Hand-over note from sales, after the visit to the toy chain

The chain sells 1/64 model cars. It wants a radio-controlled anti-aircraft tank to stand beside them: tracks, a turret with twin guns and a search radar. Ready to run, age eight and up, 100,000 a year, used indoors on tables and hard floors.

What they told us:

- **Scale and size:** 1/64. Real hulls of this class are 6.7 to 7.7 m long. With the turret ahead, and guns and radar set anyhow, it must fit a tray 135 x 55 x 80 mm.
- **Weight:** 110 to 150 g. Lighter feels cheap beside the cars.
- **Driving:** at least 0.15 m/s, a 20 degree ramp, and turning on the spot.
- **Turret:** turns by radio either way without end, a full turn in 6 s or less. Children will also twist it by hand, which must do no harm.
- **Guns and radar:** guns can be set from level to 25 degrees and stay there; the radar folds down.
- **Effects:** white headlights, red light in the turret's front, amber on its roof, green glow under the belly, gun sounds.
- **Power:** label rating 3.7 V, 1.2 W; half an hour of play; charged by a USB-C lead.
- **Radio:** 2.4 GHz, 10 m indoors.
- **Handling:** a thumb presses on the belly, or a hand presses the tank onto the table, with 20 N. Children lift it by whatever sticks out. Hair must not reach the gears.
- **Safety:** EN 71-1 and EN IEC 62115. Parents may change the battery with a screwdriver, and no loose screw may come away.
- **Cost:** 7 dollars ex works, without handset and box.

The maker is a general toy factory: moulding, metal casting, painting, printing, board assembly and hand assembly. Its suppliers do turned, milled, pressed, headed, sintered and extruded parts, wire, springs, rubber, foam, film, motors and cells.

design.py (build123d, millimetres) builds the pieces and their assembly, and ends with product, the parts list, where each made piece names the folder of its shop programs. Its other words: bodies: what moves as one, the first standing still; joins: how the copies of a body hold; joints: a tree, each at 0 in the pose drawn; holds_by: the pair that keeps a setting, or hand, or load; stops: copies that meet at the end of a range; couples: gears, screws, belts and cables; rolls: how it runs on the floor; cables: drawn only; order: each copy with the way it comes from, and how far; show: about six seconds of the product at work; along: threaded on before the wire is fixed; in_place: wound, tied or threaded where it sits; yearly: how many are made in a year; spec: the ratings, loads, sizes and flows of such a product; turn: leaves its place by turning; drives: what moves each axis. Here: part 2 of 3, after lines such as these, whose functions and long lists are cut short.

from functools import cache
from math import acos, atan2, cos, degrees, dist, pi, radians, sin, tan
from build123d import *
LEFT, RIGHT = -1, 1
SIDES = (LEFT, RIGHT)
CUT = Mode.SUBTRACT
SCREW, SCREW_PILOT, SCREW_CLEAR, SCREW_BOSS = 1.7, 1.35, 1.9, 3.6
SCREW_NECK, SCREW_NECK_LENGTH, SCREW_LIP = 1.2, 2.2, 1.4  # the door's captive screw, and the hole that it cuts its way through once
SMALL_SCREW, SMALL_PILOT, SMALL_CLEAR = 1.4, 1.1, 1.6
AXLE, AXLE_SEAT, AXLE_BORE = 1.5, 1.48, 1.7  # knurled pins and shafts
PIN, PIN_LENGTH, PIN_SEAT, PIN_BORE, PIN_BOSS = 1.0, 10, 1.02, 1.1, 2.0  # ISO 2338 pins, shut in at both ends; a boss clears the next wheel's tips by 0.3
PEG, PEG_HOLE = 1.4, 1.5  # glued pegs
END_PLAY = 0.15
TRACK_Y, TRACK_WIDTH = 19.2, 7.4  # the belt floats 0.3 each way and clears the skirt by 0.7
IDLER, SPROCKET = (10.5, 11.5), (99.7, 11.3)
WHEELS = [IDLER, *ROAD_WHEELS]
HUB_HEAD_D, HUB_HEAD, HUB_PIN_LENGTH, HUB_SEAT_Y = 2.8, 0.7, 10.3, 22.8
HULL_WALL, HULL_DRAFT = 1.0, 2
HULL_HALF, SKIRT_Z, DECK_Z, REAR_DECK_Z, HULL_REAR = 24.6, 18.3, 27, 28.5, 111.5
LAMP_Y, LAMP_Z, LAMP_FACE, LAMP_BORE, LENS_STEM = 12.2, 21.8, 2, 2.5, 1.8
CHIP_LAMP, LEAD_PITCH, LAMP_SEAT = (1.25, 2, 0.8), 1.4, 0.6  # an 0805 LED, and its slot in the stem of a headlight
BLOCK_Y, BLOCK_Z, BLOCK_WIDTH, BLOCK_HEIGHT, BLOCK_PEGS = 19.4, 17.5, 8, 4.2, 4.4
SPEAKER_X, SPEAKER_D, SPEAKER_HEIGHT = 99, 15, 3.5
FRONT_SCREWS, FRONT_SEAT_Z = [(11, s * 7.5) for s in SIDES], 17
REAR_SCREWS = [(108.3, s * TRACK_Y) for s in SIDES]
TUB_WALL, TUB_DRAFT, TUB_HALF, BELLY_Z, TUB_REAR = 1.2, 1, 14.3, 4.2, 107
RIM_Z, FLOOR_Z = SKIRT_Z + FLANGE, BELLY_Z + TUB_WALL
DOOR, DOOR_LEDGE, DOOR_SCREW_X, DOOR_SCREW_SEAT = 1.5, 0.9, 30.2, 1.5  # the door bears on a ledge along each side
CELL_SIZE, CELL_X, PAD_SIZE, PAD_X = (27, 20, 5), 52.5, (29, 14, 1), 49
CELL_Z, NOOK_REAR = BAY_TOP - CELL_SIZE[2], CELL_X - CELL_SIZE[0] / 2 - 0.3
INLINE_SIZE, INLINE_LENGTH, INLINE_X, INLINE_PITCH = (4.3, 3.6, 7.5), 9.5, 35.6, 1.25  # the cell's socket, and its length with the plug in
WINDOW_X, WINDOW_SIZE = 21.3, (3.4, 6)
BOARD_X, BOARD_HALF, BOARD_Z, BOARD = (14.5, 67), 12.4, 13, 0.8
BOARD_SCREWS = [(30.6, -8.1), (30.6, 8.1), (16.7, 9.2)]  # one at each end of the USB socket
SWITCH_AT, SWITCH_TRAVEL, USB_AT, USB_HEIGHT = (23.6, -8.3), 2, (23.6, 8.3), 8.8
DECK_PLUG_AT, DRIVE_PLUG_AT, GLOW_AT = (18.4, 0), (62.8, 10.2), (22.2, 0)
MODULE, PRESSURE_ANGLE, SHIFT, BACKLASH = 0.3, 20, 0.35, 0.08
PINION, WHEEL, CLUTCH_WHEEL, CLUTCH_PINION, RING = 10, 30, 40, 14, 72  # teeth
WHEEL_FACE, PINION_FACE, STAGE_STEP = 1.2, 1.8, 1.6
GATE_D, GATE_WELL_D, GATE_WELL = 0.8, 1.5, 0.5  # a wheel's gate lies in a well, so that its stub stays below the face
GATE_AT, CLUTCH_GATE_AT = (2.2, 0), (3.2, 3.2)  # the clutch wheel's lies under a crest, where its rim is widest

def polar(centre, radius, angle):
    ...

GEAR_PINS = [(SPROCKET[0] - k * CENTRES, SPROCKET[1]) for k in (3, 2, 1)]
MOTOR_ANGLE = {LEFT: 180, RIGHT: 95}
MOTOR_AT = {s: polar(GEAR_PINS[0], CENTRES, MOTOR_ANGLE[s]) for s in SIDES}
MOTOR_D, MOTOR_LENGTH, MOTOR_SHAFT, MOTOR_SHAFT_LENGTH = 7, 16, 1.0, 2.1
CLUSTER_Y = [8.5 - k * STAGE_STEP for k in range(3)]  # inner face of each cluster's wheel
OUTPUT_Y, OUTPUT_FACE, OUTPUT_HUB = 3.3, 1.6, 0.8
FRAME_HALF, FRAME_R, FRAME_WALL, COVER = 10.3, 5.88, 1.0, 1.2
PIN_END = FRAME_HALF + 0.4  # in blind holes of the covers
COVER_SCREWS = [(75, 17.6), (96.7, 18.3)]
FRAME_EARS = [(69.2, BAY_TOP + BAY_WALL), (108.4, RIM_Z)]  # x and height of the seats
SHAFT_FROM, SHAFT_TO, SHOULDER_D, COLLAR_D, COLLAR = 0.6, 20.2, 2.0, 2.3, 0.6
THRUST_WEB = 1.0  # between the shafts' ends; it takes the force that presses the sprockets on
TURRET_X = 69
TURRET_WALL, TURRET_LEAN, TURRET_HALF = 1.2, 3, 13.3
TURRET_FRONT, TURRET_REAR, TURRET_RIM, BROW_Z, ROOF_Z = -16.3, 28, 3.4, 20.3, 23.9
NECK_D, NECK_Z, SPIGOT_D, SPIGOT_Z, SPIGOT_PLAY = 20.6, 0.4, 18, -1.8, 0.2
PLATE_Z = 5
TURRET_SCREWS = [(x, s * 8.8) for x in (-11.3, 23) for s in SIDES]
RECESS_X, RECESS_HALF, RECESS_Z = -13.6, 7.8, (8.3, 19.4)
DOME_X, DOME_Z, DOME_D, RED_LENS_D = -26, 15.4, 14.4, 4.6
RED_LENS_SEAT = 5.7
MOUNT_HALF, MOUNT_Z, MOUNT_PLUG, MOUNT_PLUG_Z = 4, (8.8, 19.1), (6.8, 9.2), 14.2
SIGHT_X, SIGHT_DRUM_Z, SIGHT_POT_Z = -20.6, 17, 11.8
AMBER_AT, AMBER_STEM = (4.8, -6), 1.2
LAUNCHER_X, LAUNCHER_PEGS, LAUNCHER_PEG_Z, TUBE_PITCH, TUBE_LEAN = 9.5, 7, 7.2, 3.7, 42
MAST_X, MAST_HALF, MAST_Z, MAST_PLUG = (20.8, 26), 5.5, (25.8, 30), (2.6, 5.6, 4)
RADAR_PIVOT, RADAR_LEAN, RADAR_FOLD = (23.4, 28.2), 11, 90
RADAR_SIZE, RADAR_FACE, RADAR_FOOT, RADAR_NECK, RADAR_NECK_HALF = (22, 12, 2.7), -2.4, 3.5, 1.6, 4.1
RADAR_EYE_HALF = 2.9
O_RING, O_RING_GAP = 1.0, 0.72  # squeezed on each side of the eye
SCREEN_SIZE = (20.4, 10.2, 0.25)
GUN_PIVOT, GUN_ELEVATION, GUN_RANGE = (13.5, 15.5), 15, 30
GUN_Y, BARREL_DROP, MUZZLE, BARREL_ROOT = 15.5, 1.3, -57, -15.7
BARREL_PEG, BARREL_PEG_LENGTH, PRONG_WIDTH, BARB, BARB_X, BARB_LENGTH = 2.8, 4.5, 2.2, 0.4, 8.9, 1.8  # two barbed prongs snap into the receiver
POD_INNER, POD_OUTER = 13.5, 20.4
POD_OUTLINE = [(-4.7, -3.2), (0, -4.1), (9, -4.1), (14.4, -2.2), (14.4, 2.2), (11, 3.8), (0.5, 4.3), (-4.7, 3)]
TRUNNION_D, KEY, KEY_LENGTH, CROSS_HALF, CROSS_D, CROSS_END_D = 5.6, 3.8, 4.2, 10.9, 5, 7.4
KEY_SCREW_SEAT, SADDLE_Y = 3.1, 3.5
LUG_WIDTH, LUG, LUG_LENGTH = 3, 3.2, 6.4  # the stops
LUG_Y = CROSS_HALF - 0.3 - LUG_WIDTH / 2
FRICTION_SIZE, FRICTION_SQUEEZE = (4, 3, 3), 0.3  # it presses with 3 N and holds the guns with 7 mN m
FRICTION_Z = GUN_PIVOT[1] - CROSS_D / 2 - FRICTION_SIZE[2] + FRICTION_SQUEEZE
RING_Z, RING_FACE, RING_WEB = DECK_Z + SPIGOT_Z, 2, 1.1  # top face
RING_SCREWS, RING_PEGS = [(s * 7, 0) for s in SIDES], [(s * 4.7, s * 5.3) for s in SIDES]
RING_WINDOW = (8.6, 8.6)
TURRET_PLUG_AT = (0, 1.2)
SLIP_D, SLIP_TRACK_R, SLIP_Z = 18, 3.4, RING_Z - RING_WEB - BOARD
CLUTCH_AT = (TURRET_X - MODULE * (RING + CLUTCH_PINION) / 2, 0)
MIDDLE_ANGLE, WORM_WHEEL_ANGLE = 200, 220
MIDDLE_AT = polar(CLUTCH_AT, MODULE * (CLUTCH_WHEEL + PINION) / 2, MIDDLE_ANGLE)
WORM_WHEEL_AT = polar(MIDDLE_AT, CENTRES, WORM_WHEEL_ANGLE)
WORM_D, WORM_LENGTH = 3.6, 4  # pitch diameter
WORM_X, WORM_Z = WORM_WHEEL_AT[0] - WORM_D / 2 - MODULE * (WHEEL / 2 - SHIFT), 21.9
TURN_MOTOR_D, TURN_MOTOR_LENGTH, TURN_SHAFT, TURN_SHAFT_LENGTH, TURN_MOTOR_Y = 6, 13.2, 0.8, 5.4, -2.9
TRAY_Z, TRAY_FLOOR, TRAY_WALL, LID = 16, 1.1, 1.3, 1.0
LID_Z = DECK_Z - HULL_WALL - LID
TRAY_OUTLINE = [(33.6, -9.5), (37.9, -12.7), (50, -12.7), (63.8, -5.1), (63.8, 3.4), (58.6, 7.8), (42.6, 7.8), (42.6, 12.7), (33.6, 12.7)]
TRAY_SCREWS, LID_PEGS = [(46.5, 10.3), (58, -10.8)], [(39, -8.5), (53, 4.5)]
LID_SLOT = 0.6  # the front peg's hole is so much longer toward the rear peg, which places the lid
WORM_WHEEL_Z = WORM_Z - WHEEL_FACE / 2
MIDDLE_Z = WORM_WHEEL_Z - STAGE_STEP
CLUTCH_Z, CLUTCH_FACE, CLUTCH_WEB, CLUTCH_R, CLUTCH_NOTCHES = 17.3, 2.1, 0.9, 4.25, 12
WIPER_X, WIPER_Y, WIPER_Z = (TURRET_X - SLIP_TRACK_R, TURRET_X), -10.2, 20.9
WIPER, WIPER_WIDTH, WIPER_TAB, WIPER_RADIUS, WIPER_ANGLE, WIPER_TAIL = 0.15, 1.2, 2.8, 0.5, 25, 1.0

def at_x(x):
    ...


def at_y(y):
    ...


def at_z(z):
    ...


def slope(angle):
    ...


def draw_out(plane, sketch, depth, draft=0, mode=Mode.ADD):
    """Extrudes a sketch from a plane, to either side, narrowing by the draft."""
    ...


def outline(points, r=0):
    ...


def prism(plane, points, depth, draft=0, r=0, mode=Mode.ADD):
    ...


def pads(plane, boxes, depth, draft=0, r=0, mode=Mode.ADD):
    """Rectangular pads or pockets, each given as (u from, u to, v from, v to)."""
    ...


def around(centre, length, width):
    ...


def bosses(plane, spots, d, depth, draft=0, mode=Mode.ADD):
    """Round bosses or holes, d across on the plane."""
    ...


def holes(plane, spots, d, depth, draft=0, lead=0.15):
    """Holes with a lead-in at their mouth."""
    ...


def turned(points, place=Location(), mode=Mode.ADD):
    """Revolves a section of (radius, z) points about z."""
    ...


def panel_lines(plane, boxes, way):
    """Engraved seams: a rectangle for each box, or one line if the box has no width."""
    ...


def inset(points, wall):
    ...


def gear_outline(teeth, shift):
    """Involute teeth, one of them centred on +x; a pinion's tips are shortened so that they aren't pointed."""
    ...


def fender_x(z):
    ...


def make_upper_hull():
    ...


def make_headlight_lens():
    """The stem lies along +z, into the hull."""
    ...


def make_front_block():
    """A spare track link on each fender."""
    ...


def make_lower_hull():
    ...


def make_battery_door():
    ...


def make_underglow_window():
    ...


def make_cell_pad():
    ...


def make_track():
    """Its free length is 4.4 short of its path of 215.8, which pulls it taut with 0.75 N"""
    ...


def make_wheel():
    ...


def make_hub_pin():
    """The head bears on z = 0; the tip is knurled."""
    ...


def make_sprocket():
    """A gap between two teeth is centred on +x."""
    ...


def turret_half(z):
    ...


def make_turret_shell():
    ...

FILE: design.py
@cache
def make_turret_base():
    top, half, (x, z) = PLATE_Z + TURRET_WALL, turret_half(PLATE_Z + TURRET_WALL) - TURRET_WALL - 0.1, GUN_PIVOT
    spigot, neck, floor = SPIGOT_D / 2, NECK_D / 2, SPIGOT_Z + 1.1
    swing = radians(GUN_RANGE)
    reach, drop = LUG_LENGTH * cos(swing) - LUG / 2 * sin(swing), LUG_LENGTH * sin(swing) + LUG / 2 * cos(swing)
    with BuildPart() as base:
        pads(at_z(PLATE_Z), [(TURRET_FRONT + 1.5, TURRET_REAR - 1.4, -half, half)], TURRET_WALL, r=0.8)
        turned([(0, SPIGOT_Z), (spigot - 0.3, SPIGOT_Z), (spigot, SPIGOT_Z + 0.3), (spigot, NECK_Z), (neck - 0.1, NECK_Z), (neck, PLATE_Z), (0, PLATE_Z)])
        turned([(0, floor), (spigot - 1.15, floor), (spigot - 1.1, NECK_Z + 1.1), (neck - 1.25, NECK_Z + 1.1), (neck - 1.15, top), (0, top)], mode=CUT)
        # Bosses and pegs for the ring gear, and the way for the leads
        bosses(at_z(floor), RING_SCREWS, 3.1, 4.6, 0.8)
        holes(at_z(SPIGOT_Z), RING_SCREWS, SMALL_PILOT, 4.8)
        bosses(at_z(SPIGOT_Z), RING_PEGS, PEG, -1.8, 1)
        pads(at_z(SPIGOT_Z), [around((0, 0), *RING_WINDOW)], 1.1, r=2, mode=CUT)
        # Stops and the friction pad's post for the cross shaft
        bosses(at_z(PLATE_Z), TURRET_SCREWS, SCREW_CLEAR, TURRET_WALL, mode=CUT)
        pads(at_z(top), [(TURRET_SCREWS[0][0] + 2.4, x + reach, s * 9.4, s * 10.6) for s in SIDES], 4.6, 0.6)
        for post_x, post_z in ((x - LUG_LENGTH + 1, z - LUG / 2), (x + reach, z - drop)):
            pads(at_z(top), [around((post_x, s * LUG_Y), 2, LUG_WIDTH) for s in SIDES], post_z - top, 0.6)
        pads(at_z(top), [around((x, 0), 6.4, 6)], FRICTION_Z + 1.2 - top, 0.8)
        pads(at_z(FRICTION_Z), [around((x, 0), FRICTION_SIZE[0] + 0.2, FRICTION_SIZE[1] + 0.2)], 1.5, mode=CUT)
        pads(at_z(PLATE_Z), [around((x, 0), 3.8, 3.8)], FRICTION_Z - 1.1 - PLATE_Z, 0.8, mode=CUT)
    return base.part


@cache
def make_cross_shaft():
    r, end = CROSS_D / 2, CROSS_END_D / 2
    with BuildPart() as shaft:
        half = [(r, 4.7), (end, 5.7), (end, CROSS_HALF - 0.2), (end - 0.2, CROSS_HALF), (0, CROSS_HALF)]
        turned([*half, *[(a, -b) for a, b in half[::-1]]], Rot(90, 0, 0))
        pads(at_z(-LUG / 2), [around((0, s * LUG_Y), 2 * LUG_LENGTH, LUG_WIDTH) for s in SIDES], LUG)
        screws = [(0, s * LUG_Y) for s in SIDES]
        bosses(at_z(-KEY_SCREW_SEAT), screws, 2.9, -1, mode=CUT)
        bosses(at_z(-end), screws, SMALL_CLEAR, CROSS_END_D, mode=CUT)
        for s in SIDES:
            socket = at_y(s * CROSS_HALF)
            pads(socket, [around((0, 0), KEY + 0.06, KEY + 0.06)], s * KEY_LENGTH, mode=CUT)
            bosses(socket, [(0, 0)], CROSS_D - 2.4, s * (CROSS_HALF - 0.6), 0.8, CUT)
            pads(socket, [around((0, 0), KEY + 0.5, KEY + 0.5)], s * 0.3, 45, mode=CUT)
    return shaft.part


@cache
def make_friction_pad():
    with BuildPart() as pad:
        pads(at_z(0), [around((0, 0), *FRICTION_SIZE[:2])], FRICTION_SIZE[2], r=0.5)
    return pad.part


def gun_pod(side):
    """Breech housing, receiver and barrel sleeve, open toward the turret."""
    middle, inner, axis, shoulder = at_y(-GUN_Y), at_y(-POD_INNER), [(-GUN_Y, -BARREL_DROP)], 18.4
    receiver = (-10.6, -4, -BARREL_DROP - 2.7, -BARREL_DROP + 2.7)
    with BuildPart() as pod:
        prism(inner, POD_OUTLINE, shoulder - POD_INNER)
        prism(at_y(-shoulder), POD_OUTLINE, POD_OUTER - shoulder, 42)
        pads(inner, [receiver], GUN_Y - POD_INNER, r=0.4)
        pads(middle, [receiver], 2.7, 6, r=0.4)
        bosses(at_x(BARREL_ROOT), axis, 4, 5.5)
        pads(inner, [(14, 15.2, -1.6, 1.6)], 4.4, r=0.3)
        panel_lines(at_y(-POD_OUTER), [(6, 6, -1.9, 1.9)], (0, 1, 0))
        # Hollow, with the trunnion and its square key, the barrel's socket and a window for its barbs
        draw_out(inner, inset(POD_OUTLINE, 1.1), shoulder - POD_INNER - 0.2, 1, CUT)
        pads(inner, [(4, 11, -1.6, 1.6)], POD_OUTER - POD_INNER - 1.2, 1, r=0.5, mode=CUT)
        catch, barbs = BARREL_ROOT + BARB_X - 0.05, BARREL_PEG / 2 + BARB + 0.1
        pads(inner, [(catch, POD_OUTLINE[0][0], -BARREL_DROP - barbs, -BARREL_DROP + barbs)], 3.5, mode=CUT)
        bosses(inner, [(0, 0)], TRUNNION_D + 0.9, shoulder - POD_INNER)
        bosses(inner, [(0, 0)], TRUNNION_D, CROSS_HALF + 0.4 - POD_INNER)
        bosses(at_y(-CROSS_HALF - 0.4), [(0, 0)], TRUNNION_D, -0.4, 14)
        pads(at_y(-CROSS_HALF), [around((0, 0), KEY, KEY)], 0.5 - KEY_LENGTH)
        pads(at_y(KEY_LENGTH - 0.5 - CROSS_HALF), [around((0, 0), KEY, KEY)], -0.3, 35)
        pads(at_y(KEY_LENGTH - CROSS_HALF), [around((0, 0), 2.2, 1.6)], shoulder - CROSS_HALF + KEY_LENGTH, 0.8, r=0.5, mode=CUT)
        bosses(at_z(-KEY / 2), [(0, -LUG_Y)], SMALL_PILOT, KEY, mode=CUT)
        holes(at_x(BARREL_ROOT), axis, BARREL_PEG + 0.06, BARREL_PEG_LENGTH + 0.2)
        with BuildSketch(at_x(BARREL_ROOT)):
            with Locations(*axis):
                Circle(BARREL_PEG / 2 + 0.03)
                Rectangle(PRONG_WIDTH + 0.06, 2 * BARREL_PEG, mode=Mode.INTERSECT)
        extrude(amount=BARB_X, mode=CUT)
        if side == RIGHT:
            mirror(about=Plane.XZ, mode=Mode.REPLACE)
    return pod.part


@cache
def make_left_gun_pod():
    return gun_pod(LEFT)


@cache
def make_right_gun_pod():
    return gun_pod(RIGHT)


@cache
def make_barrel():
    """Along x, with the shoulder that meets the pod at x = 0."""
    length, r, tip = BARREL_ROOT - MUZZLE, BARREL_PEG / 2, BARB_X + BARB_LENGTH
    brake = [(1.2, 0), (1.75, 0), (1.9, 0.2), (1.9, 2.2), (1.65, 2.3), (1.65, 2.8), (1.95, 2.9), (1.95, 4), (1.65, 4.1), (1.65, 4.7), (1.9, 4.8), (1.9, 6.3), (1.5, 6.6)]
    tube = [(1.5, 12.4), (1.3, 12.6), (1.3, 15), (1.7, 15.1), (1.7, 16), (1.3, 16.1), (1.3, 27), (1.75, 27.1), (1.75, 28), (1.45, 28.1), (1.45, length - 3), (1.7, length - 2.8), (1.7, length)]
    peg = [(r, length), (r, length + BARB_X), (r + BARB, length + BARB_X), (r + BARB, length + BARB_X + 0.4), (r - 0.1, length + tip), (0, length + tip), (0, 2.6), (1.1, 2.6)]
    with BuildPart() as barrel:
        turned(brake + tube + peg, Pos(-length, 0, 0) * Rot(0, 90, 0))
        bosses(at_x(15.5 - length), [(0, -1.3)], 1.2, length - 17.5)
        # Flats that keep it upright, and the slot between the prongs
        pads(at_x(BARREL_PEG_LENGTH), [(s * PRONG_WIDTH / 2, s * 3, -3, 3) for s in SIDES], tip, mode=CUT)
        prism(at_y(2), [(BARREL_PEG_LENGTH, -0.5), (tip + 1, -0.8), (tip + 1, 0.8), (BARREL_PEG_LENGTH, 0.5)], 4, r=0.4, mode=CUT)
    return barrel.part


@cache
def make_dome_mount():
    low, high = MOUNT_Z
    middle, r = MOUNT_PLUG_Z, DOME_D / 2
    side = [(DOME_X + 0.5, low), (RECESS_X, low), (RECESS_X, high), (TURRET_FRONT - 0.4, high), (TURRET_FRONT - 0.4, BROW_Z), (-20.4, BROW_Z), (-20.4, 23), (-22, 23), (-22, 20.9), (-23.4, 20.9), (-23.4, 23.2), (DOME_X + 0.5, 23.2)]
    with BuildPart() as mount:
        for s in SIDES:
            prism(at_y(0), side, s * MOUNT_HALF, 0.7)
        turned([(0, -0.9), (r - 1.3, -0.8), (r - 1.15, 0), (r, 0), (r - 0.1, 1), (0, 1.15)], Pos(DOME_X, 0, DOME_Z) * Rot(0, 90, 0))
        for s in SIDES:
            pads(at_y(s * (MOUNT_HALF - 0.1)), [(SIGHT_X - 3.3, SIGHT_X - 2.5, low + 0.3, BROW_Z - 0.1)], -s * 0.7, 5)
        pads(at_x(RECESS_X - 0.2), [around((0, middle), *MOUNT_PLUG)], 1.6)
        # Hollow, with the seat of the red lamp and holes for the sights
        pads(at_x(RECESS_X + 1.4), [around((0, middle), MOUNT_PLUG[0] - 2.4, MOUNT_PLUG[1] - 2.4)], DOME_X + 0.9 - RECESS_X - 1.4, 0.6, r=0.5, mode=CUT)
        bosses(at_x(DOME_X + 1), [(0, DOME_Z)], 3.06, -2, mode=CUT)
        bosses(at_y(MOUNT_HALF), [(SIGHT_X, SIGHT_DRUM_Z - 0.8), (SIGHT_X, SIGHT_POT_Z)], PEG_HOLE, 2 * MOUNT_HALF, mode=CUT)
    return mount.part


def dome_height(radius):
    return ((DOME_D / 2) ** 2 - radius**2) ** 0.5


@cache
def make_dome():
    """A half sphere on z = 0, with a seat for the lens."""
    wall, r = 1.1, DOME_D / 2
    with BuildPart() as dome:
        with BuildSketch(Plane.XZ):
            Circle(r)
            Circle(r - wall, mode=CUT)
            Rectangle(r, r, align=Align.MIN, mode=Mode.INTERSECT)
        revolve(axis=Axis.Z)
        bosses(at_z(4), [(0, 0)], RED_LENS_D + 1.5, RED_LENS_SEAT - 4, mode=CUT)
        bosses(at_z(4), [(0, 0)], RED_LENS_D + 0.06, 4, mode=CUT)
    return dome.part


@cache
def make_red_lens():
    r, rim = RED_LENS_D / 2, dome_height(RED_LENS_D / 2) - RED_LENS_SEAT
    with BuildPart() as lens:
        with BuildSketch(Plane.XZ):
            with BuildLine():
                Polyline((0, rim + 0.5), (0, 0.3), (r - 1, 0.1), (r - 0.9, -1), (r + 0.6, -1), (r + 0.6, 0), (r, 0), (r, rim))
                TangentArc((0, rim + 0.5), (r, rim), tangent=(1, 0))
            make_face()
        revolve(axis=Axis.Z)
    return lens.part


@cache
def make_amber_lens():
    """A mushroom whose shoulder stands on z = 0."""
    r = LAMP_BORE / 2 - 0.03
    with BuildPart() as lens:
        with BuildSketch(Plane.XZ):
            with BuildLine():
                Polyline((0, 3.2), (0, -AMBER_STEM), (r - 0.2, -AMBER_STEM), (r, 0.2 - AMBER_STEM), (r, 0), (1.5, 0), (1.3, 1.4), (2.3, 1.7), (2.3, 2.2))
                TangentArc((0, 3.2), (2.3, 2.2), tangent=(1, 0))
            make_face()
        revolve(axis=Axis.Z)
    return lens.part


@cache
def make_sight():
    """A drum above a pot; its back lies on y = 0 and it stands out toward -y."""
    pot = SIGHT_POT_Z - SIGHT_DRUM_Z
    with BuildPart() as sight:
        turned([(0, 0), (2.35, 0), (2.3, 3.9), (1.9, 4.4), (1.5, 4.4), (1.4, 4.2), (0, 4.2)], Rot(90, 0, 0))
        with BuildSketch(at_z(pot - 2.2)):
            with BuildLine():
                Polyline((-2.3, -1.9), (-2.35, 0), (2.35, 0), (2.3, -1.9))
                ThreePointArc((2.3, -1.9), (0, -4.1), (-2.3, -1.9))
            make_face()
        extrude(amount=4.2)
        pads(at_y(0), [(-1.2, 1.2, pot, 0)], 2.9, 2, r=0.6)
        pads(at_y(0), [(-0.6, 0.6, pot - 3.2, pot)], 2.6, 2, r=0.3)
        # Pegs and coring
        bosses(at_y(0), [(0, -0.8), (0, pot)], PEG, -1.2, 2)
        bosses(at_y(0), [(0, 0.8)], 1.2, 2.9, 1, CUT)
    return sight.part


def smoke_launcher(side):
    """Three tubes on a shelf; y = 0 is the turret's wall at the height of the pegs."""
    back = Plane((0, 0, 0), (1, 0, 0), (0, -1, slope(TURRET_LEAN)))
    with BuildPart() as launcher:
        pads(back, [(-6, 5.6, -2.6, 1.2)], 1.2, 5, r=0.4)
        pads(back, [(-4.6, 5.6, -3.3, -2)], 2.9, 1, r=0.3)
        for k in (-1, 0, 1):
            foot = Pos(1.9 + k * TUBE_PITCH, -1.5, -2.3) * Rot(0, -TUBE_LEAN, 0)
            with Locations(foot):
                Cylinder(0.8, 5, align=(Align.CENTER, Align.CENTER, Align.MIN))
                with Locations((0, 1, 2.5)):
                    Box(1.6, 2, 5)
        split(bisect_by=back)
        bosses(at_y(-0.4), [(t * LAUNCHER_PEGS / 2, 0) for t in SIDES], PEG, -1.5)
        if side == RIGHT:
            mirror(about=Plane.XZ, mode=Mode.REPLACE)
    return launcher.part


@cache
def make_left_smoke_launcher():
    return smoke_launcher(LEFT)


@cache
def make_right_smoke_launcher():
    return smoke_launcher(RIGHT)


@cache
def make_radar_mast():
    (front, rear), (low, high), (x, z) = MAST_X, MAST_Z, RADAR_PIVOT
    with BuildPart() as mast:
        pads(at_x(front), [(-MAST_HALF, MAST_HALF, low, high)], rear - front, r=0.7)
        with BuildSketch(at_y(0)):
            with Locations((rear - 2, high - 2)):
                Rectangle(2, 2, align=Align.MIN)
                Circle(2, mode=CUT)
        extrude(amount=MAST_HALF, both=True, mode=CUT)
        pads(at_z(ROOF_Z), [around((x, 0), 4, 8)], low - ROOF_Z)
        pads(at_z(ROOF_Z), [around((x, 0), *MAST_PLUG[:2])], -MAST_PLUG[2])
        pads(at_x(x - RADAR_NECK), [(-RADAR_EYE_HALF - O_RING_GAP, RADAR_EYE_HALF + O_RING_GAP, z - RADAR_NECK, high + 1)], 5, mode=CUT)
        pads(at_x(front), [(-4.3, 4.3, z - RADAR_NECK, high - 1)], x - RADAR_NECK - front, mode=CUT)
        holes(at_y(MAST_HALF), [RADAR_PIVOT], PIN + 0.04, PIN_LENGTH + 0.4)
    return mast.part


@cache
def make_radar_panel():
    """Upright, about its pivot."""
    width, height, depth = RADAR_SIZE
    middle = (0, RADAR_FOOT + height / 2)
    with BuildPart() as panel:
        pads(at_x(RADAR_FACE), [around(middle, width, height)], depth, r=0.4)
        pads(at_x(RADAR_FACE), [around(middle, SCREEN_SIZE[0] + 0.2, SCREEN_SIZE[1] + 0.2)], 0.3, r=0.3, mode=CUT)
        pads(at_x(RADAR_FACE + depth), [around((s * 5.2, middle[1]), 9.6, height - 2.2) for s in SIDES], -1.2, 2, r=0.5, mode=CUT)
        neck = [(-RADAR_NECK, 0.9), (-1, 0.2), (1, 0.2), (RADAR_NECK, 0.9), (RADAR_NECK, 2.6), (RADAR_FACE + depth, RADAR_FOOT + 0.2), (-RADAR_NECK, RADAR_FOOT + 0.2)]
        prism(at_y(RADAR_EYE_HALF), neck, 2 * RADAR_EYE_HALF)
        # The toe stands on the mast's cheeks when the panel is upright
        pads(at_x(RADAR_FACE), [(-RADAR_NECK_HALF, RADAR_NECK_HALF, MAST_Z[1] - RADAR_PIVOT[1], RADAR_FOOT + 0.2)], -RADAR_FACE - RADAR_NECK)
        bosses(at_y(RADAR_EYE_HALF), [(0, 0)], 2 * RADAR_NECK - 0.3, 2 * RADAR_EYE_HALF)
        bosses(at_y(RADAR_EYE_HALF), [(0, 0)], PIN_BORE, 2 * RADAR_EYE_HALF, mode=CUT)
    return panel.part


@cache
def make_radar_screen():
    with BuildPart() as screen:
        pads(at_z(0), [around((0, 0), SCREEN_SIZE[1], SCREEN_SIZE[0])], SCREEN_SIZE[2], r=0.5)
    return screen.part


# Gears; z is the axle
def gate_well(z, at, way):
    bosses(at_z(z), [at], GATE_WELL_D, way * GATE_WELL, 15, CUT)


@cache
def make_cluster_gear():
    with BuildPart() as gear:
        extrude(gear_outline(WHEEL, -SHIFT), WHEEL_FACE)
        extrude(gear_outline(PINION, SHIFT), -PINION_FACE)
        bosses(at_z(WHEEL_FACE), [(0, 0)], PIN_BORE, -WHEEL_FACE - PINION_FACE, mode=CUT)
        gate_well(WHEEL_FACE, GATE_AT, -1)
    return gear.part


@cache
def make_motor_pinion():
    with BuildPart() as gear:
        extrude(gear_outline(PINION, SHIFT), STAGE_STEP)
        holes(at_z(0), [(0, 0)], MOTOR_SHAFT - 0.01, STAGE_STEP, lead=0.1)
    return gear.part


@cache
def make_output_gear():
    with BuildPart() as gear:
        extrude(gear_outline(WHEEL, -SHIFT), OUTPUT_FACE)
        bosses(at_z(0), [(0, 0)], 3.4, -OUTPUT_HUB)
        holes(at_z(OUTPUT_FACE), [(0, 0)], AXLE_SEAT, -OUTPUT_FACE - OUTPUT_HUB, lead=0.08)
        gate_well(OUTPUT_FACE, GATE_AT, -1)
    return gear.part


def output_shaft_section():
    r, shoulder, collar = AXLE / 2, OUTPUT_Y + OUTPUT_FACE, FRAME_HALF - END_PLAY
    inner = [(0, SHAFT_FROM), (r - 0.1, SHAFT_FROM), (r, SHAFT_FROM + 0.2), (r, shoulder), (SHOULDER_D / 2, shoulder), (SHOULDER_D / 2, collar - COLLAR), (COLLAR_D / 2, collar - COLLAR)]
    return [*inner, (COLLAR_D / 2, collar), (r, collar), (r, SHAFT_TO - 0.3), (r - 0.15, SHAFT_TO), (0, SHAFT_TO)]


@cache
def make_output_shaft():
    """z counts from the middle of the tank; knurled under gear and sprocket. The gear is pressed up to the shoulder."""
    with BuildPart() as shaft:
        turned(output_shaft_section())
    return shaft.part


# Track gearbox
def gear_room(plane, r, motor_r, depth, draft, mode=Mode.ADD):
    """A slot round the gear train and a round for each motor."""
    with BuildSketch() as train:
        SlotCenterPoint(((GEAR_PINS[0][0] + SPROCKET[0]) / 2, SPROCKET[1]), SPROCKET, 2 * r)
    draw_out(plane, train.sketch, depth, draft, mode)
    for at in MOTOR_AT.values():
        bosses(plane, [at], 2 * motor_r, depth, draft, mode)


def gearbox_block(depth, draft=0):
    """The outside of frame and covers, with a lug for each screw."""
    (x, z), r = COVER_SCREWS[1], SCREW_BOSS / 2
    with BuildPart() as block:
        gear_room(at_y(0), FRAME_R, MOTOR_D / 2 + FRAME_WALL + 0.11, depth, draft)
        bosses(at_y(0), COVER_SCREWS[:1], SCREW_BOSS + 0.2, depth, draft)
        prism(at_y(0), [MOTOR_AT[LEFT], MOTOR_AT[RIGHT], COVER_SCREWS[0]], depth, draft)
        prism(at_y(0), [(x - r - 4, z - 4), (x + r + 4, z - 4), (x + r - 0.3, z + r), (x - r + 0.3, z + r)], depth, draft, r=1.2)
    return block.part


LEAD_NOTCH = {LEFT: 130, RIGHT: 35}  # the way that each motor's leads leave


@cache
def make_gearbox_frame():
    web, grip, motors = 0.6, 2.8, list(MOTOR_AT.values())
    (front_x, front_z), (rear_x, rear_z) = FRAME_EARS
    with BuildPart() as frame:
        add([gearbox_block(s * FRAME_HALF, 0.8) for s in SIDES])
        prism(at_y(2), [(front_x - 1.8, front_z), (72, front_z), (72.4, front_z + 1.1), (front_x - 1.8, front_z + 1.1)], 4)
        prism(at_y(2), [(102.6, 16), (103.8, 15.2), (105.4, rear_z), (rear_x + 1.8, rear_z), (rear_x + 1.8, rear_z + 1.1), (104.4, rear_z + 1.1)], 4)
        for s in SIDES:
            gear_room(at_y(s * web), FRAME_R - FRAME_WALL, MOTOR_D / 2 + 0.04, -s * FRAME_HALF, -0.9, CUT)
            for pin, y in zip(GEAR_PINS, CLUSTER_Y):
                top = y - PINION_FACE - END_PLAY
                bosses(at_y(s * (top - 0.6)), [pin], PIN_BOSS + 0.6, s * (top - 0.6), -0.8)
                bosses(at_y(s * top), [pin], PIN_BOSS, s * 0.6)
                holes(at_y(s * top), [pin], PIN_SEAT, s * (top - PIN_END + PIN_LENGTH), lead=0.1)
            holes(at_y(s * FRAME_HALF), COVER_SCREWS, SCREW_PILOT + 0.04, s * 4.6, 0.6)
            notch = at_y(s * FRAME_HALF) * Pos(*MOTOR_AT[-s]) * Rot(0, 0, LEAD_NOTCH[-s])
            pads(notch, [(3, 5, -1, 1)], s * 2.3, mode=CUT)
            bosses(at_y(0), motors, MOTOR_D + 1.7, s * grip, 1)
        bosses(at_y(grip), motors, MOTOR_D + 0.04, 2 * grip, mode=CUT)
        hub = OUTPUT_Y - OUTPUT_HUB - END_PLAY
        bosses(at_y(hub), [SPROCKET], 3.6, 2 * hub)
        for s in SIDES:
            holes(at_y(s * hub), [SPROCKET], AXLE + 0.1, s * (hub - THRUST_WEB / 2))
        for x, z in FRAME_EARS:
            bosses(at_z(z), [(x, 0)], SCREW_CLEAR, 1.1, mode=CUT)
    return frame.part


def gearbox_cover(side):
    """Its inner face lies on y = 0; bosses keep gears and motors in their planes."""
    inner = at_y(0)
    with BuildPart() as cover:
        add(gearbox_block(-side * COVER))
        for pin, y in zip(GEAR_PINS, CLUSTER_Y):
            height = FRAME_HALF - y - WHEEL_FACE - END_PLAY
            bosses(inner, [pin], PIN_BOSS, side * height, 0.2)
            holes(at_y(-side * height), [pin], PIN_SEAT, -side * (height + PIN_END - FRAME_HALF + 0.1), lead=0.1)
        bosses(inner, [polar(MOTOR_AT[s], 2.7, MOTOR_ANGLE[s] + 55) for s in SIDES], 1.3, side * (FRAME_HALF - MOTOR_LENGTH / 2 - 0.05), 2)
        holes(inner, [SPROCKET], AXLE + 0.1, -side * COVER, lead=0.1)
        bosses(inner, COVER_SCREWS, SCREW_CLEAR, -side * COVER, mode=CUT)
    return cover.part


@cache
def make_left_gearbox_cover():
    return gearbox_cover(LEFT)


@cache
def make_right_gearbox_cover():
    return gearbox_cover(RIGHT)


# Turret drive
@cache
def make_ring_gear():
    """Its top face lies on z = 0; the slip ring lies in the hollow below."""
    with BuildPart() as gear:
        extrude(gear_outline(RING, -SHIFT), -RING_FACE)
        holes(at_z(-RING_FACE), [(0, 0)], SLIP_D + 0.3, RING_FACE - RING_WEB)
        pads(at_z(0), [around((0, 0), *RING_WINDOW)], -RING_WEB, r=2, mode=CUT)
        bosses(at_z(0), RING_SCREWS, SMALL_CLEAR, -RING_WEB, mode=CUT)
        holes(at_z(0), RING_PEGS, PEG_HOLE, -RING_WEB)
    return gear.part


CLUTCH_NOTCH, CLUTCH_NOSE, CLUTCH_ARM, CLUTCH_PRELOAD, CLUTCH_HUB_R = 0.25, 1.0, 0.8, 0.05, 2.2  # ramps of 20 degrees at most
CLUTCH_NOSE_R = CLUTCH_R + CLUTCH_NOTCH - CLUTCH_NOSE / 2 / cos(radians(20)) + CLUTCH_PRELOAD


@cache
def make_clutch_wheel():
    with BuildPart() as gear:
        extrude(gear_outline(CLUTCH_WHEEL, -SHIFT), CLUTCH_FACE)
        ramps = [polar((0, 0), CLUTCH_R + (0 if k % 2 else CLUTCH_NOTCH), 180 * k / CLUTCH_NOTCHES) for k in range(2 * CLUTCH_NOTCHES)]
        prism(at_z(CLUTCH_WEB), ramps, CLUTCH_FACE, mode=CUT)
        bosses(at_z(0), [(0, 0)], PIN_BORE, CLUTCH_WEB, mode=CUT)
        gate_well(0, CLUTCH_GATE_AT, 1)
    return gear.part


@cache
def make_clutch_pinion():
    """Two spring arms, one curled each way, press into the wheel's notches and click over when the turret is twisted by hand."""
    arms, r = CLUTCH_FACE - CLUTCH_WEB, CLUTCH_R - 0.25 - CLUTCH_ARM / 2
    with BuildPart() as gear:
        with BuildSketch():
            Circle(CLUTCH_HUB_R)
            Rectangle(1.2, r, align=(Align.CENTER, Align.MIN))
            SlotArc(Edge.make_circle(r, start_angle=0, end_angle=180), CLUTCH_ARM)
            with PolarLocations(CLUTCH_NOSE_R, 2):
                Circle(CLUTCH_NOSE / 2)
        extrude(amount=arms)
        draw_out(at_z(arms), gear_outline(CLUTCH_PINION, SHIFT), LID_Z - END_PLAY - CLUTCH_Z - CLUTCH_FACE)
        bosses(at_z(0), [(0, 0)], PIN_BORE, 8, mode=CUT)
    return gear.part


TURRET_PINS = [WORM_WHEEL_AT, MIDDLE_AT, CLUTCH_AT]
RING_ROOM = MODULE * (RING / 2 + 2)


@cache
def make_turret_gearbox():
    floor, motor_end = TRAY_Z + TRAY_FLOOR, TURN_MOTOR_Y + TURN_MOTOR_LENGTH
    post = (WIPER_X[0] - 1.7, WIPER_X[1] + 1.7, WIPER_Y - 2.3, WIPER_Y + 1.7)
    with BuildPart() as tray:
        prism(at_z(TRAY_Z), TRAY_OUTLINE, LID_Z - TRAY_Z, 0.52, r=1.6)
        pads(at_z(TRAY_Z), [(44, post[1], post[2], -6), (41, 48.6, 6, 12.4)], TRAY_FLOOR, r=1)
        draw_out(at_z(floor), offset(outline(TRAY_OUTLINE, 1.6), -TRAY_WALL, mode=Mode.PRIVATE), 9, -0.52, CUT)
        bosses(at_z(21), [(TURRET_X, 0)], 2 * RING_ROOM, 5, -1, CUT)
        bosses(at_z(floor), [CLUTCH_AT], MODULE * CLUTCH_WHEEL + 0.9, 9, -0.52, CUT)
        # Bosses for the gear pins, and the motor's cradle with a notch for its leads
        for pin, top, d in zip(TURRET_PINS, (WORM_WHEEL_Z - PINION_FACE, MIDDLE_Z - PINION_FACE, CLUTCH_Z), (3.4, PIN_BOSS, 3.4)):
            bosses(at_z(floor - 0.1), [pin], d, top - END_PLAY - floor + 0.1)
            holes(at_z(top - END_PLAY), [pin], PIN_SEAT, TRAY_Z - top + END_PLAY, lead=0.1)
        bosses(at_z(TRAY_Z), TURRET_PINS, 3.4, -1, 5)
        pads(at_z(floor), [(34.5, 42.5, y, y + 1.4) for y in (1, 7.4)], WORM_Z - floor, 0.6)
        bosses(at_y(motor_end), [(WORM_X, WORM_Z)], TURN_MOTOR_D + 0.05, TURN_MOTOR_LENGTH, mode=CUT)
        pads(at_z(floor), [(34.5, 39.8, TURN_MOTOR_Y - 1.35, TURN_MOTOR_Y - 0.05)], WORM_Z - 1 - floor, 0.6)
        pads(at_z(WORM_Z - 1), [(33, 35.6, motor_end - 1.4, motor_end + 0.8)], 5, -1, mode=CUT)
        # Post for the wipers, and ears
        pads(at_z(floor), [post], WIPER_Z - floor, 0.6, r=0.6)
        pads(at_z(WIPER_Z), [(post[0] + 0.6, post[1] - 0.6, post[2] + 0.05, WIPER_Y - 1.55)], 0.5)
        holes(at_z(WIPER_Z), [(x, WIPER_Y) for x in WIPER_X], SMALL_PILOT, TRAY_Z - WIPER_Z, lead=0.1)
        bosses(at_z(TRAY_Z), TRAY_SCREWS, SCREW_CLEAR, TRAY_FLOOR, mode=CUT)
    return tray.part


@cache
def make_turret_gearbox_lid():
    with BuildPart() as lid:
        prism(at_z(LID_Z), TRAY_OUTLINE, LID, r=1.6)
        bosses(at_z(LID_Z), [(TURRET_X, 0)], 2 * RING_ROOM, LID, mode=CUT)
        bosses(at_z(LID_Z), TRAY_SCREWS[1:], SCREW_BOSS + 1.4, LID, mode=CUT)  # room for the root of the deck's boss
        for pin, wheel in zip(TURRET_PINS, (WORM_WHEEL_Z, MIDDLE_Z)):
            bosses(at_z(LID_Z), [pin], PIN_BOSS, wheel + WHEEL_FACE + END_PLAY - LID_Z, 0.2)
        bosses(at_z(LID_Z + LID), TURRET_PINS, PIN_SEAT, -5, mode=CUT)
        front, rear = LID_PEGS
        holes(at_z(LID_Z + LID), [rear], PEG_HOLE, -LID)
        with BuildSketch() as slot:
            with Locations(front):
                SlotCenterToCenter(LID_SLOT, PEG_HOLE, rotation=degrees(atan2(rear[1] - front[1], rear[0] - front[0])))
        draw_out(at_z(LID_Z + LID), slot.sketch, -LID, mode=CUT)
        draw_out(at_z(LID_Z + LID - 0.15), slot.sketch, 0.15, -45, CUT)
        pads(at_z(LID_Z), [(WORM_X - 1.5, WORM_X + 1.5, y, y + 1.1) for y in (1, 7.4)], WORM_Z + TURN_MOTOR_D / 2 - LID_Z)
    return lid.part


def wiper_line():
    """The middle of the strip: tab, foot of the ramp, crest and tail, as (x, z)."""
    r = WIPER_RADIUS + WIPER / 2
    crest = (-WIPER_Y, SLIP_Z - WIPER_Z - WIPER / 2 + r * (1 / cos(radians(WIPER_ANGLE)) - 1))
    return [(-1.5, WIPER / 2), (crest[0] - (crest[1] - WIPER / 2) / slope(WIPER_ANGLE), WIPER / 2), crest, polar(crest, WIPER_TAIL, -WIPER_ANGLE)]


WIPER_SHOULDER = (1.7, 3.2)  # where the tab narrows to the blade

@cache
def make_wiper():
    """The screw hole is the origin, and the blade points along x."""
    half = [(-1.5, WIPER_TAB / 2), (WIPER_SHOULDER[0], WIPER_TAB / 2), (WIPER_SHOULDER[1], WIPER_WIDTH / 2), (13, WIPER_WIDTH / 2)]
    with BuildPart() as wiper:
        with BuildSketch(Plane.XZ):
            with BuildLine():
                FilletPolyline(*wiper_line(), radius=WIPER_RADIUS + WIPER / 2)
            trace(line_width=WIPER)
        extrude(amount=WIPER_TAB, both=True)
        prism(at_z(-1), [*half, *[(x, -y) for x, y in half[::-1]]], 5, mode=Mode.INTERSECT)
        bosses(at_z(0), [(0, 0)], SMALL_CLEAR - 0.1, WIPER, mode=CUT)
    return wiper.part


# Circuit boards, bare
@cache
def make_slip_ring():
    with BuildPart() as board:
        bosses(at_z(0), [(0, 0)], SLIP_D, BOARD)
        bosses(at_z(0), RING_SCREWS, SMALL_CLEAR, BOARD, mode=CUT)
        bosses(at_z(0), RING_PEGS, PEG_HOLE, BOARD, mode=CUT)
    return board.part


@cache
def make_main_board():
    with BuildPart() as board:
        pads(at_z(0), [(*BOARD_X, -BOARD_HALF, BOARD_HALF)], BOARD, r=1)
        bosses(at_z(0), BOARD_SCREWS, SCREW_CLEAR, BOARD, mode=CUT)
    return board.part


@cache
def tapping_screw(d, length, necked=False):
    head, height = 0.95 * d, 0.83 * d
    shank = [(d / 2, -SCREW_NECK_LENGTH), (SCREW_NECK / 2, -SCREW_NECK_LENGTH), (SCREW_NECK / 2, 0)] if necked else [(d / 2, 0)]
    with BuildPart() as screw:
        turned([(0, height), (0, -length), (0.15, -length), (d / 2, 0.8 * d - length), *shank, (head, 0), (head, 0.58 * height), (0.68 * head, height)])
        pads(at_z(height), [around((0, 0), d, 0.4), around((0, 0), 0.4, d)], -0.5 * height, mode=CUT)
    return screw.part


def make_screw():
    return tapping_screw(SCREW, 5)


def make_door_screw():
    return tapping_screw(SCREW, 6, necked=True)


def make_gun_screw():
    return tapping_screw(SMALL_SCREW, 6)


def make_ring_screw():
    return tapping_screw(SMALL_SCREW, 6)


def make_wiper_screw():
    return tapping_screw(SMALL_SCREW, 4)


@cache
def make_pin():
    with BuildPart() as pin:
        Cylinder(PIN / 2, PIN_LENGTH, align=(Align.CENTER, Align.CENTER, Align.MIN))
        chamfer(pin.edges().filter_by(GeomType.CIRCLE), 0.1)
    return pin.part


@cache
def make_o_ring():
    with BuildPart() as ring:
        Torus((PIN + O_RING) / 2, O_RING / 2)
    return ring.part


def motor_can(d, length, shaft):
    """The front face lies on z = 0; the leads leave the cap at the tail."""
    r = d / 2
    with BuildPart() as can:
        turned([(0, -0.8 - length), (1.1, -0.8 - length), (1.1, -length), (r - 0.3, -length), (r, 0.3 - length), (r, -0.3), (r - 0.3, 0), (shaft / 2 + 0.03, 0), (shaft / 2 + 0.03, 2 - length), (0, 2 - length)])
    return can.part


def motor_rotor(length, shaft, shaft_length):
    with BuildPart() as rotor:
        turned([(0, 2.1 - length), (shaft / 2, 2.1 - length), (shaft / 2, shaft_length - 0.1), (shaft / 2 - 0.1, shaft_length), (0, shaft_length)])
    return rotor.part


@cache
def make_track_motor():
    return motor_can(MOTOR_D, MOTOR_LENGTH, MOTOR_SHAFT)


@cache
def make_track_rotor():
    return motor_rotor(MOTOR_LENGTH, MOTOR_SHAFT, MOTOR_SHAFT_LENGTH)


@cache
def make_turret_motor():
    return motor_can(TURN_MOTOR_D, TURN_MOTOR_LENGTH, TURN_SHAFT)


@cache
def make_turret_rotor():
    return motor_rotor(TURN_MOTOR_LENGTH, TURN_SHAFT, TURN_SHAFT_LENGTH)


@cache
def make_worm():
    """One start, right-handed, with a groove centred on +x at z = 0."""
    r, lead, gap = WORM_D / 2, pi * MODULE, 0.255
    flank = [(r + depth, gap + depth * slope(PRESSURE_ANGLE)) for depth in (-1.25 * MODULE, MODULE)]
    section = Plane.XZ * outline([*flank, *[(a, -b) for a, b in flank[::-1]]])
    groove = Solid.sweep(section.face(), Wire([Edge.make_helix(lead, lead, r)]), is_frenet=True)
    with BuildPart() as worm:
        Cylinder(r + 0.9 * MODULE, WORM_LENGTH, rotation=(0, 0, 90))
        for k in range(-3, 3):
            add(Pos(0, 0, k * lead) * groove, mode=CUT)
        Cylinder(TURN_SHAFT / 2 - 0.002, WORM_LENGTH, mode=CUT)
    return worm.part


@cache
def make_cell():
    with BuildPart() as cell:
        Box(*CELL_SIZE, align=(Align.CENTER, Align.CENTER, Align.MIN))
        fillet(cell.edges().filter_by(Axis.X), 1.2)
    return cell.part


@cache
def make_speaker():
    """Its face lies on z = 0, with the magnet and two solder tags below."""
    r = SPEAKER_D / 2
    with BuildPart() as speaker:
        turned([(0, -0.3), (r - 1, -0.5), (r - 0.9, 0), (r, 0), (r, -2), (4, -2.2), (4, -SPEAKER_HEIGHT), (0, -SPEAKER_HEIGHT)])
        pads(at_z(-1.8), [around((-5.8, s * 1.5), 1.4, 1.2) for s in SIDES], -0.8)
    return speaker.part


def chip_lamp():
    """An 0805 LED with its window on z = 0; the leads are soldered to its back."""
    with BuildPart() as lamp:
        pads(at_z(0), [around((0, 0), *CHIP_LAMP[:2])], -CHIP_LAMP[2])
    return lamp.part


def lamp_3mm(leads):
    with BuildPart() as lamp:
        turned([(0, 0), (1.9, 0), (1.9, 1), (1.5, 1), (1.5, 5.2), (0, 5.2)])
        fillet(lamp.edges().filter_by(GeomType.CIRCLE).sort_by(Axis.Z)[-1], 1.45)
        pads(at_z(0), [around((0, s * 1.27), 0.5, 0.5) for s in SIDES], -leads)
    return lamp.part


@cache
def make_white_led():
    return chip_lamp()


@cache
def make_amber_led():
    return chip_lamp()


@cache
def make_red_led():
    return lamp_3mm(4)


@cache
def make_green_led():
    return lamp_3mm(0.5)


SWITCH_BODY, SWITCH_KNOB = (8.6, 3.7, 3.5), (1.5, 1.5, 5)


@cache
def make_switch():
    """SS12D00; it hangs from z = 0."""
    with BuildPart() as switch:
        pads(at_z(0), [around((0, 0), *SWITCH_BODY[:2])], -SWITCH_BODY[2])
        pads(at_z(-1.4), [around((0, 0), 4 + SWITCH_TRAVEL, 2.7)], -1.6, mode=CUT)
        pads(at_z(-3), [around((0, 0), SWITCH_KNOB[0] + SWITCH_TRAVEL + 0.2, 1.7)], -1, mode=CUT)
    return switch.part


@cache
def make_switch_knob():
    with BuildPart() as knob:
        pads(at_z(-1.45), [around((0, 0), 4, 2.6)], -1.5)
        pads(at_z(-2.95), [around((0, 0), *SWITCH_KNOB[:2])], 2.95 - SWITCH_BODY[2] - SWITCH_KNOB[2])
    return knob.part


@cache
def make_usb_socket():
    """USB Type-C receptacle: shell 8.94 x 3.26, mouth 8.34 x 2.56, tongue 6.69 x 0.7; it hangs from z = 0."""
    with BuildPart() as socket:
        pads(at_z(0), [around((0, 0), 8.94, 3.26)], -USB_HEIGHT, r=1.5)
        pads(at_z(-USB_HEIGHT), [around((0, 0), 8.34, 2.56)], 6.2, r=1.2, mode=CUT)
        pads(at_z(-1), [around((0, 0), 6.69, 0.7)], 1.9 - USB_HEIGHT)
    return socket.part


SOCKET_DEPTH, SOCKET_HEIGHT, PLUG_TOP = 2.9, 4.25, 6.3  # JST SH, contacts at a pitch of 1 along y


def socket(poles):
    with BuildPart() as housing:
        pads(at_z(0), [around((0, 0), SOCKET_DEPTH, poles + 2)], SOCKET_HEIGHT)
        pads(at_z(1.3), [around((0, 0), 1.7, poles + 1), (0.8, 1.15, -0.4, 0.4)], 3, mode=CUT)
    return housing.part


def plug(poles):
    with BuildPart() as housing:
        pads(at_z(1.3), [around((0, 0), 1.72, poles + 1.02), (0.8, 1.1, -0.35, 0.35)], PLUG_TOP - 1.3)
        pads(at_z(PLUG_TOP), [around((0, 0), 2.8, poles + 1.02)], -1)
    return housing.part


@cache
def make_cell_socket():
    """It hangs on two leads from the board; its back lies on z = 0."""
    with BuildPart() as housing:
        pads(at_z(0), [around((0, 0), *INLINE_SIZE[:2])], INLINE_SIZE[2])
        pads(at_z(INLINE_SIZE[2]), [around((0, 0), 3.1, 2.2), (-0.4, 0.4, 1, 1.4)], -3, mode=CUT)
    return housing.part


@cache
def make_cell_plug():
    with BuildPart() as housing:
        pads(at_z(INLINE_LENGTH), [around((0, 0), 3.12, 2.22), (-0.35, 0.35, 1, 1.35)], INLINE_SIZE[2] - 3 - INLINE_LENGTH)
        pads(at_z(INLINE_LENGTH), [around((0, 0), INLINE_SIZE[0], 3.2)], -1.2)
    return housing.part


@cache
def make_socket():
    return socket(4)


@cache
def make_plug():
    return plug(4)


@cache
def make_deck_socket():
    return socket(10)


@cache
def make_deck_plug():
    return plug(10)


# Places
def meshing(phase, teeth, other, way):
    """How far a gear is turned to mesh with one of these teeth and this phase, from which it lies in the direction way."""
    return way + 180 + 180 / other - (phase - way) * teeth / other


def axle(side, at, y, phase=0):
    """On a cross axle through (x, z), with the piece's z pointing out of that side."""
    return Pos(at[0], side * y, at[1]) * Rot(-side * 90, 0, 0) * Rot(0, 0, -side * phase)


def upright(at, z, phase=0):
    return Pos(*at, z) * Rot(0, 0, phase)


def from_below(at, z):
    return Pos(*at, z) * Rot(180, 0, 0)


CLUSTER_PHASE = [meshing(0, WHEEL, PINION, 180)]
for _ in GEAR_PINS[1:]:
    CLUSTER_PHASE.insert(0, meshing(CLUSTER_PHASE[0], WHEEL, PINION, 180))
MOTOR_PHASE = {s: meshing(CLUSTER_PHASE[0], WHEEL, PINION, MOTOR_ANGLE[s]) for s in SIDES}
CLUTCH_PHASE = meshing(0, RING, CLUTCH_PINION, 180)
MIDDLE_PHASE = meshing(CLUTCH_PHASE, CLUTCH_WHEEL, PINION, MIDDLE_ANGLE)
WORM_WHEEL_PHASE = meshing(MIDDLE_PHASE, WHEEL, PINION, WORM_WHEEL_ANGLE)
WORM_PHASE = -WHEEL * (WORM_WHEEL_PHASE - 180)

TURRET = Pos(TURRET_X, 0, DECK_Z)
GUNS = TURRET * Pos(GUN_PIVOT[0], 0, GUN_PIVOT[1]) * Rot(0, GUN_ELEVATION, 0)
RADAR = TURRET * Pos(RADAR_PIVOT[0], 0, RADAR_PIVOT[1]) * Rot(0, RADAR_LEAN, 0)
DOME = TURRET * Pos(DOME_X, 0, DOME_Z) * Rot(0, -90, 0)
TURN_MOTOR = Pos(WORM_X, TURN_MOTOR_Y, WORM_Z) * Rot(90, 0, 0)
WHITE_LED = {s: Pos(LAMP_FACE + LENS_STEM - LAMP_SEAT, s * LAMP_Y, LAMP_Z) * Rot(0, -90, 0) for s in SIDES}
RED_LED = DOME * Pos(0, 0, -1.9)
AMBER_LED = TURRET * Pos(*AMBER_AT, ROOF_Z - AMBER_STEM)
SPEAKER = Pos(SPEAKER_X, 0, REAR_DECK_Z - HULL_WALL)
DECK_PLUG, DRIVE_PLUG = upright(DECK_PLUG_AT, BOARD_Z + BOARD), upright(DRIVE_PLUG_AT, BOARD_Z + BOARD, 90)
CELL_PLUG = Pos(INLINE_X, INLINE_LENGTH / 2, CELL_Z + INLINE_SIZE[1] / 2) * Rot(90, 0, 0)
TURRET_PLUG = Pos(TURRET_X + TURRET_PLUG_AT[0], TURRET_PLUG_AT[1], SLIP_Z + BOARD) * Rot(0, 0, 90)

if __name__ == "__main__":
    assembly = Compound(children=[
        Pos(0, 0, 0) * make_lower_hull(),  # Lower hull-1
        Pos(0, 0, 0) * make_upper_hull(),  # Upper hull-1
        Pos(0, 0, BELLY_Z) * make_battery_door(),  # Battery door-1
        Pos(WINDOW_X, 0, FLOOR_Z) * make_underglow_window(),  # Underglow window-1
        *[Pos(LAMP_FACE, s * LAMP_Y, LAMP_Z) * Rot(0, 90, 0) * make_headlight_lens() for s in SIDES],  # Headlight lens
        *[WHITE_LED[s] * make_white_led() for s in SIDES],  # White LED
        *[Pos(fender_x(BLOCK_Z), s * BLOCK_Y, BLOCK_Z) * make_front_block() for s in SIDES],  # Front block
        SPEAKER * make_speaker(),  # Speaker-1
        *[Pos(0, s * TRACK_Y, 0) * Rot(90, 0, 0) * make_track() for s in SIDES],  # Track
        *[axle(s, at, TRACK_Y) * make_wheel() for s in SIDES for at in WHEELS],  # Wheel
        *[axle(s, at, HUB_SEAT_Y) * make_hub_pin() for s in SIDES for at in WHEELS],  # Hub pin
        *[axle(s, SPROCKET, TRACK_Y) * make_sprocket() for s in SIDES],  # Sprocket
        Pos(0, 0, 0) * make_gearbox_frame(),  # Gearbox frame-1
        Pos(0, -FRAME_HALF, 0) * make_left_gearbox_cover(),  # Left gearbox cover-1
        Pos(0, FRAME_HALF, 0) * make_right_gearbox_cover(),  # Right gearbox cover-1
        *[axle(s, MOTOR_AT[s], MOTOR_LENGTH / 2) * make_track_motor() for s in SIDES],  # Track motor
        *[axle(s, MOTOR_AT[s], MOTOR_LENGTH / 2) * make_track_rotor() for s in SIDES],  # Track rotor
        *[axle(s, MOTOR_AT[s], CLUSTER_Y[0] - 0.2, MOTOR_PHASE[s]) * make_motor_pinion() for s in SIDES],  # Motor pinion
        *[axle(s, at, PIN_END - PIN_LENGTH) * make_pin() for s in SIDES for at in GEAR_PINS],  # Pin
        *[axle(s, *stage) * make_cluster_gear() for s in SIDES for stage in zip(GEAR_PINS, CLUSTER_Y, CLUSTER_PHASE)],  # Cluster gear
        *[axle(s, SPROCKET, OUTPUT_Y) * make_output_gear() for s in SIDES],  # Output gear
        *[axle(s, SPROCKET, 0) * make_output_shaft() for s in SIDES],  # Output shaft
        Pos(0, 0, BOARD_Z) * make_main_board(),  # Main board-1
        Pos(*SWITCH_AT, BOARD_Z) * make_switch(),  # Switch-1
        Pos(SWITCH_AT[0] - SWITCH_TRAVEL / 2, SWITCH_AT[1], BOARD_Z) * make_switch_knob(),  # Switch knob-1
        Pos(*USB_AT, BOARD_Z) * make_usb_socket(),  # USB socket-1
        from_below(GLOW_AT, BOARD_Z - 0.5) * make_green_led(),  # Green LED-1
        CELL_PLUG * make_cell_socket(),  # Cell socket-1
        CELL_PLUG * make_cell_plug(),  # Cell plug-1
        DECK_PLUG * make_deck_socket(),  # Deck socket-1
        DECK_PLUG * make_deck_plug(),  # Deck plug-1
        *[place * make_socket() for place in (DRIVE_PLUG, TURRET_PLUG)],  # Socket
        *[place * make_plug() for place in (DRIVE_PLUG, TURRET_PLUG)],  # Plug
        Pos(CELL_X, 0, CELL_Z) * make_cell(),  # Cell-1
        Pos(PAD_X, 0, BELLY_Z + DOOR) * make_cell_pad(),  # Cell pad-1
        Pos(0, 0, 0) * make_turret_gearbox(),  # Turret gearbox-1
        Pos(0, 0, 0) * make_turret_gearbox_lid(),  # Turret gearbox lid-1
        TURN_MOTOR * make_turret_motor(),  # Turret motor-1
        TURN_MOTOR * make_turret_rotor(),  # Turret rotor-1
        TURN_MOTOR * upright((0, 0), TURN_MOTOR_Y - WORM_WHEEL_AT[1], WORM_PHASE) * make_worm(),  # Worm-1
        *[upright(at, TRAY_Z) * make_pin() for at in TURRET_PINS],  # Pin
        upright(WORM_WHEEL_AT, WORM_WHEEL_Z, WORM_WHEEL_PHASE) * make_cluster_gear(),  # Cluster gear-7
        upright(MIDDLE_AT, MIDDLE_Z, MIDDLE_PHASE) * make_cluster_gear(),  # Cluster gear-8
        upright(CLUTCH_AT, CLUTCH_Z, CLUTCH_PHASE) * make_clutch_wheel(),  # Clutch wheel-1
        upright(CLUTCH_AT, CLUTCH_Z + CLUTCH_WEB, CLUTCH_PHASE) * make_clutch_pinion(),  # Clutch pinion-1
        *[upright((x, WIPER_Y), WIPER_Z, 90) * make_wiper() for x in WIPER_X],  # Wiper
        *[upright((x, WIPER_Y), WIPER_Z + WIPER) * make_wiper_screw() for x in WIPER_X],  # Wiper screw
        Pos(TURRET_X, 0, RING_Z) * make_ring_gear(),  # Ring gear-1
        Pos(TURRET_X, 0, SLIP_Z) * make_slip_ring(),  # Slip ring-1
        *[TURRET * from_below(at, SLIP_Z - DECK_Z) * make_ring_screw() for at in RING_SCREWS],  # Ring screw
        TURRET * make_turret_base(),  # Turret base-1
        TURRET * make_turret_shell(),  # Turret shell-1
        TURRET * Pos(GUN_PIVOT[0], 0, FRICTION_Z) * make_friction_pad(),  # Friction pad-1
        TURRET * make_dome_mount(),  # Dome mount-1
        DOME * make_dome(),  # Dome-1
        DOME * Pos(0, 0, RED_LENS_SEAT) * make_red_lens(),  # Red lens-1
        RED_LED * make_red_led(),  # Red LED-1
        TURRET * Pos(*AMBER_AT, ROOF_Z) * make_amber_lens(),  # Amber lens-1
        AMBER_LED * make_amber_led(),  # Amber LED-1
        *[TURRET * upright((SIGHT_X, s * MOUNT_HALF), SIGHT_DRUM_Z, 90 + s * 90) * make_sight() for s in SIDES],  # Sight
        TURRET * Pos(LAUNCHER_X, -turret_half(LAUNCHER_PEG_Z), LAUNCHER_PEG_Z) * make_left_smoke_launcher(),  # Left smoke launcher-1
        TURRET * Pos(LAUNCHER_X, turret_half(LAUNCHER_PEG_Z), LAUNCHER_PEG_Z) * make_right_smoke_launcher(),  # Right smoke launcher-1
        TURRET * make_radar_mast(),  # Radar mast-1
        TURRET * axle(RIGHT, RADAR_PIVOT, MAST_HALF - PIN_LENGTH - 0.4) * make_pin(),  # Pin-10
        *[TURRET * axle(s, RADAR_PIVOT, RADAR_EYE_HALF + O_RING_GAP / 2) * make_o_ring() for s in SIDES],  # O-ring
        RADAR * make_radar_panel(),  # Radar panel-1
        RADAR * Pos(RADAR_FACE + 0.3, 0, RADAR_FOOT + RADAR_SIZE[1] / 2) * Rot(0, -90, 0) * make_radar_screen(),  # Radar screen-1
        GUNS * make_cross_shaft(),  # Cross shaft-1
        *[GUNS * from_below((0, s * LUG_Y), -KEY_SCREW_SEAT) * make_gun_screw() for s in SIDES],  # Gun screw
        GUNS * make_left_gun_pod(),  # Left gun pod-1
        GUNS * make_right_gun_pod(),  # Right gun pod-1
        *[GUNS * Pos(BARREL_ROOT, s * GUN_Y, -BARREL_DROP) * make_barrel() for s in SIDES],  # Barrel
        *[axle(s, at, FRAME_HALF + COVER) * make_screw() for s in SIDES for at in COVER_SCREWS],  # Screw
        *[upright((x, 0), z + 1.1) * make_screw() for x, z in FRAME_EARS],  # Screw
        *[upright(at, BOARD_Z + BOARD) * make_screw() for at in BOARD_SCREWS],  # Screw
        *[TURRET * from_below(at, PLATE_Z) * make_screw() for at in TURRET_SCREWS],  # Screw
        *[from_below(at, TRAY_Z) * make_screw() for at in TRAY_SCREWS],  # Screw
        *[from_below(at, FRONT_SEAT_Z) * make_screw() for at in FRONT_SCREWS],  # Screw
        *[from_below(at, SKIRT_Z) * make_screw() for at in REAR_SCREWS],  # Screw
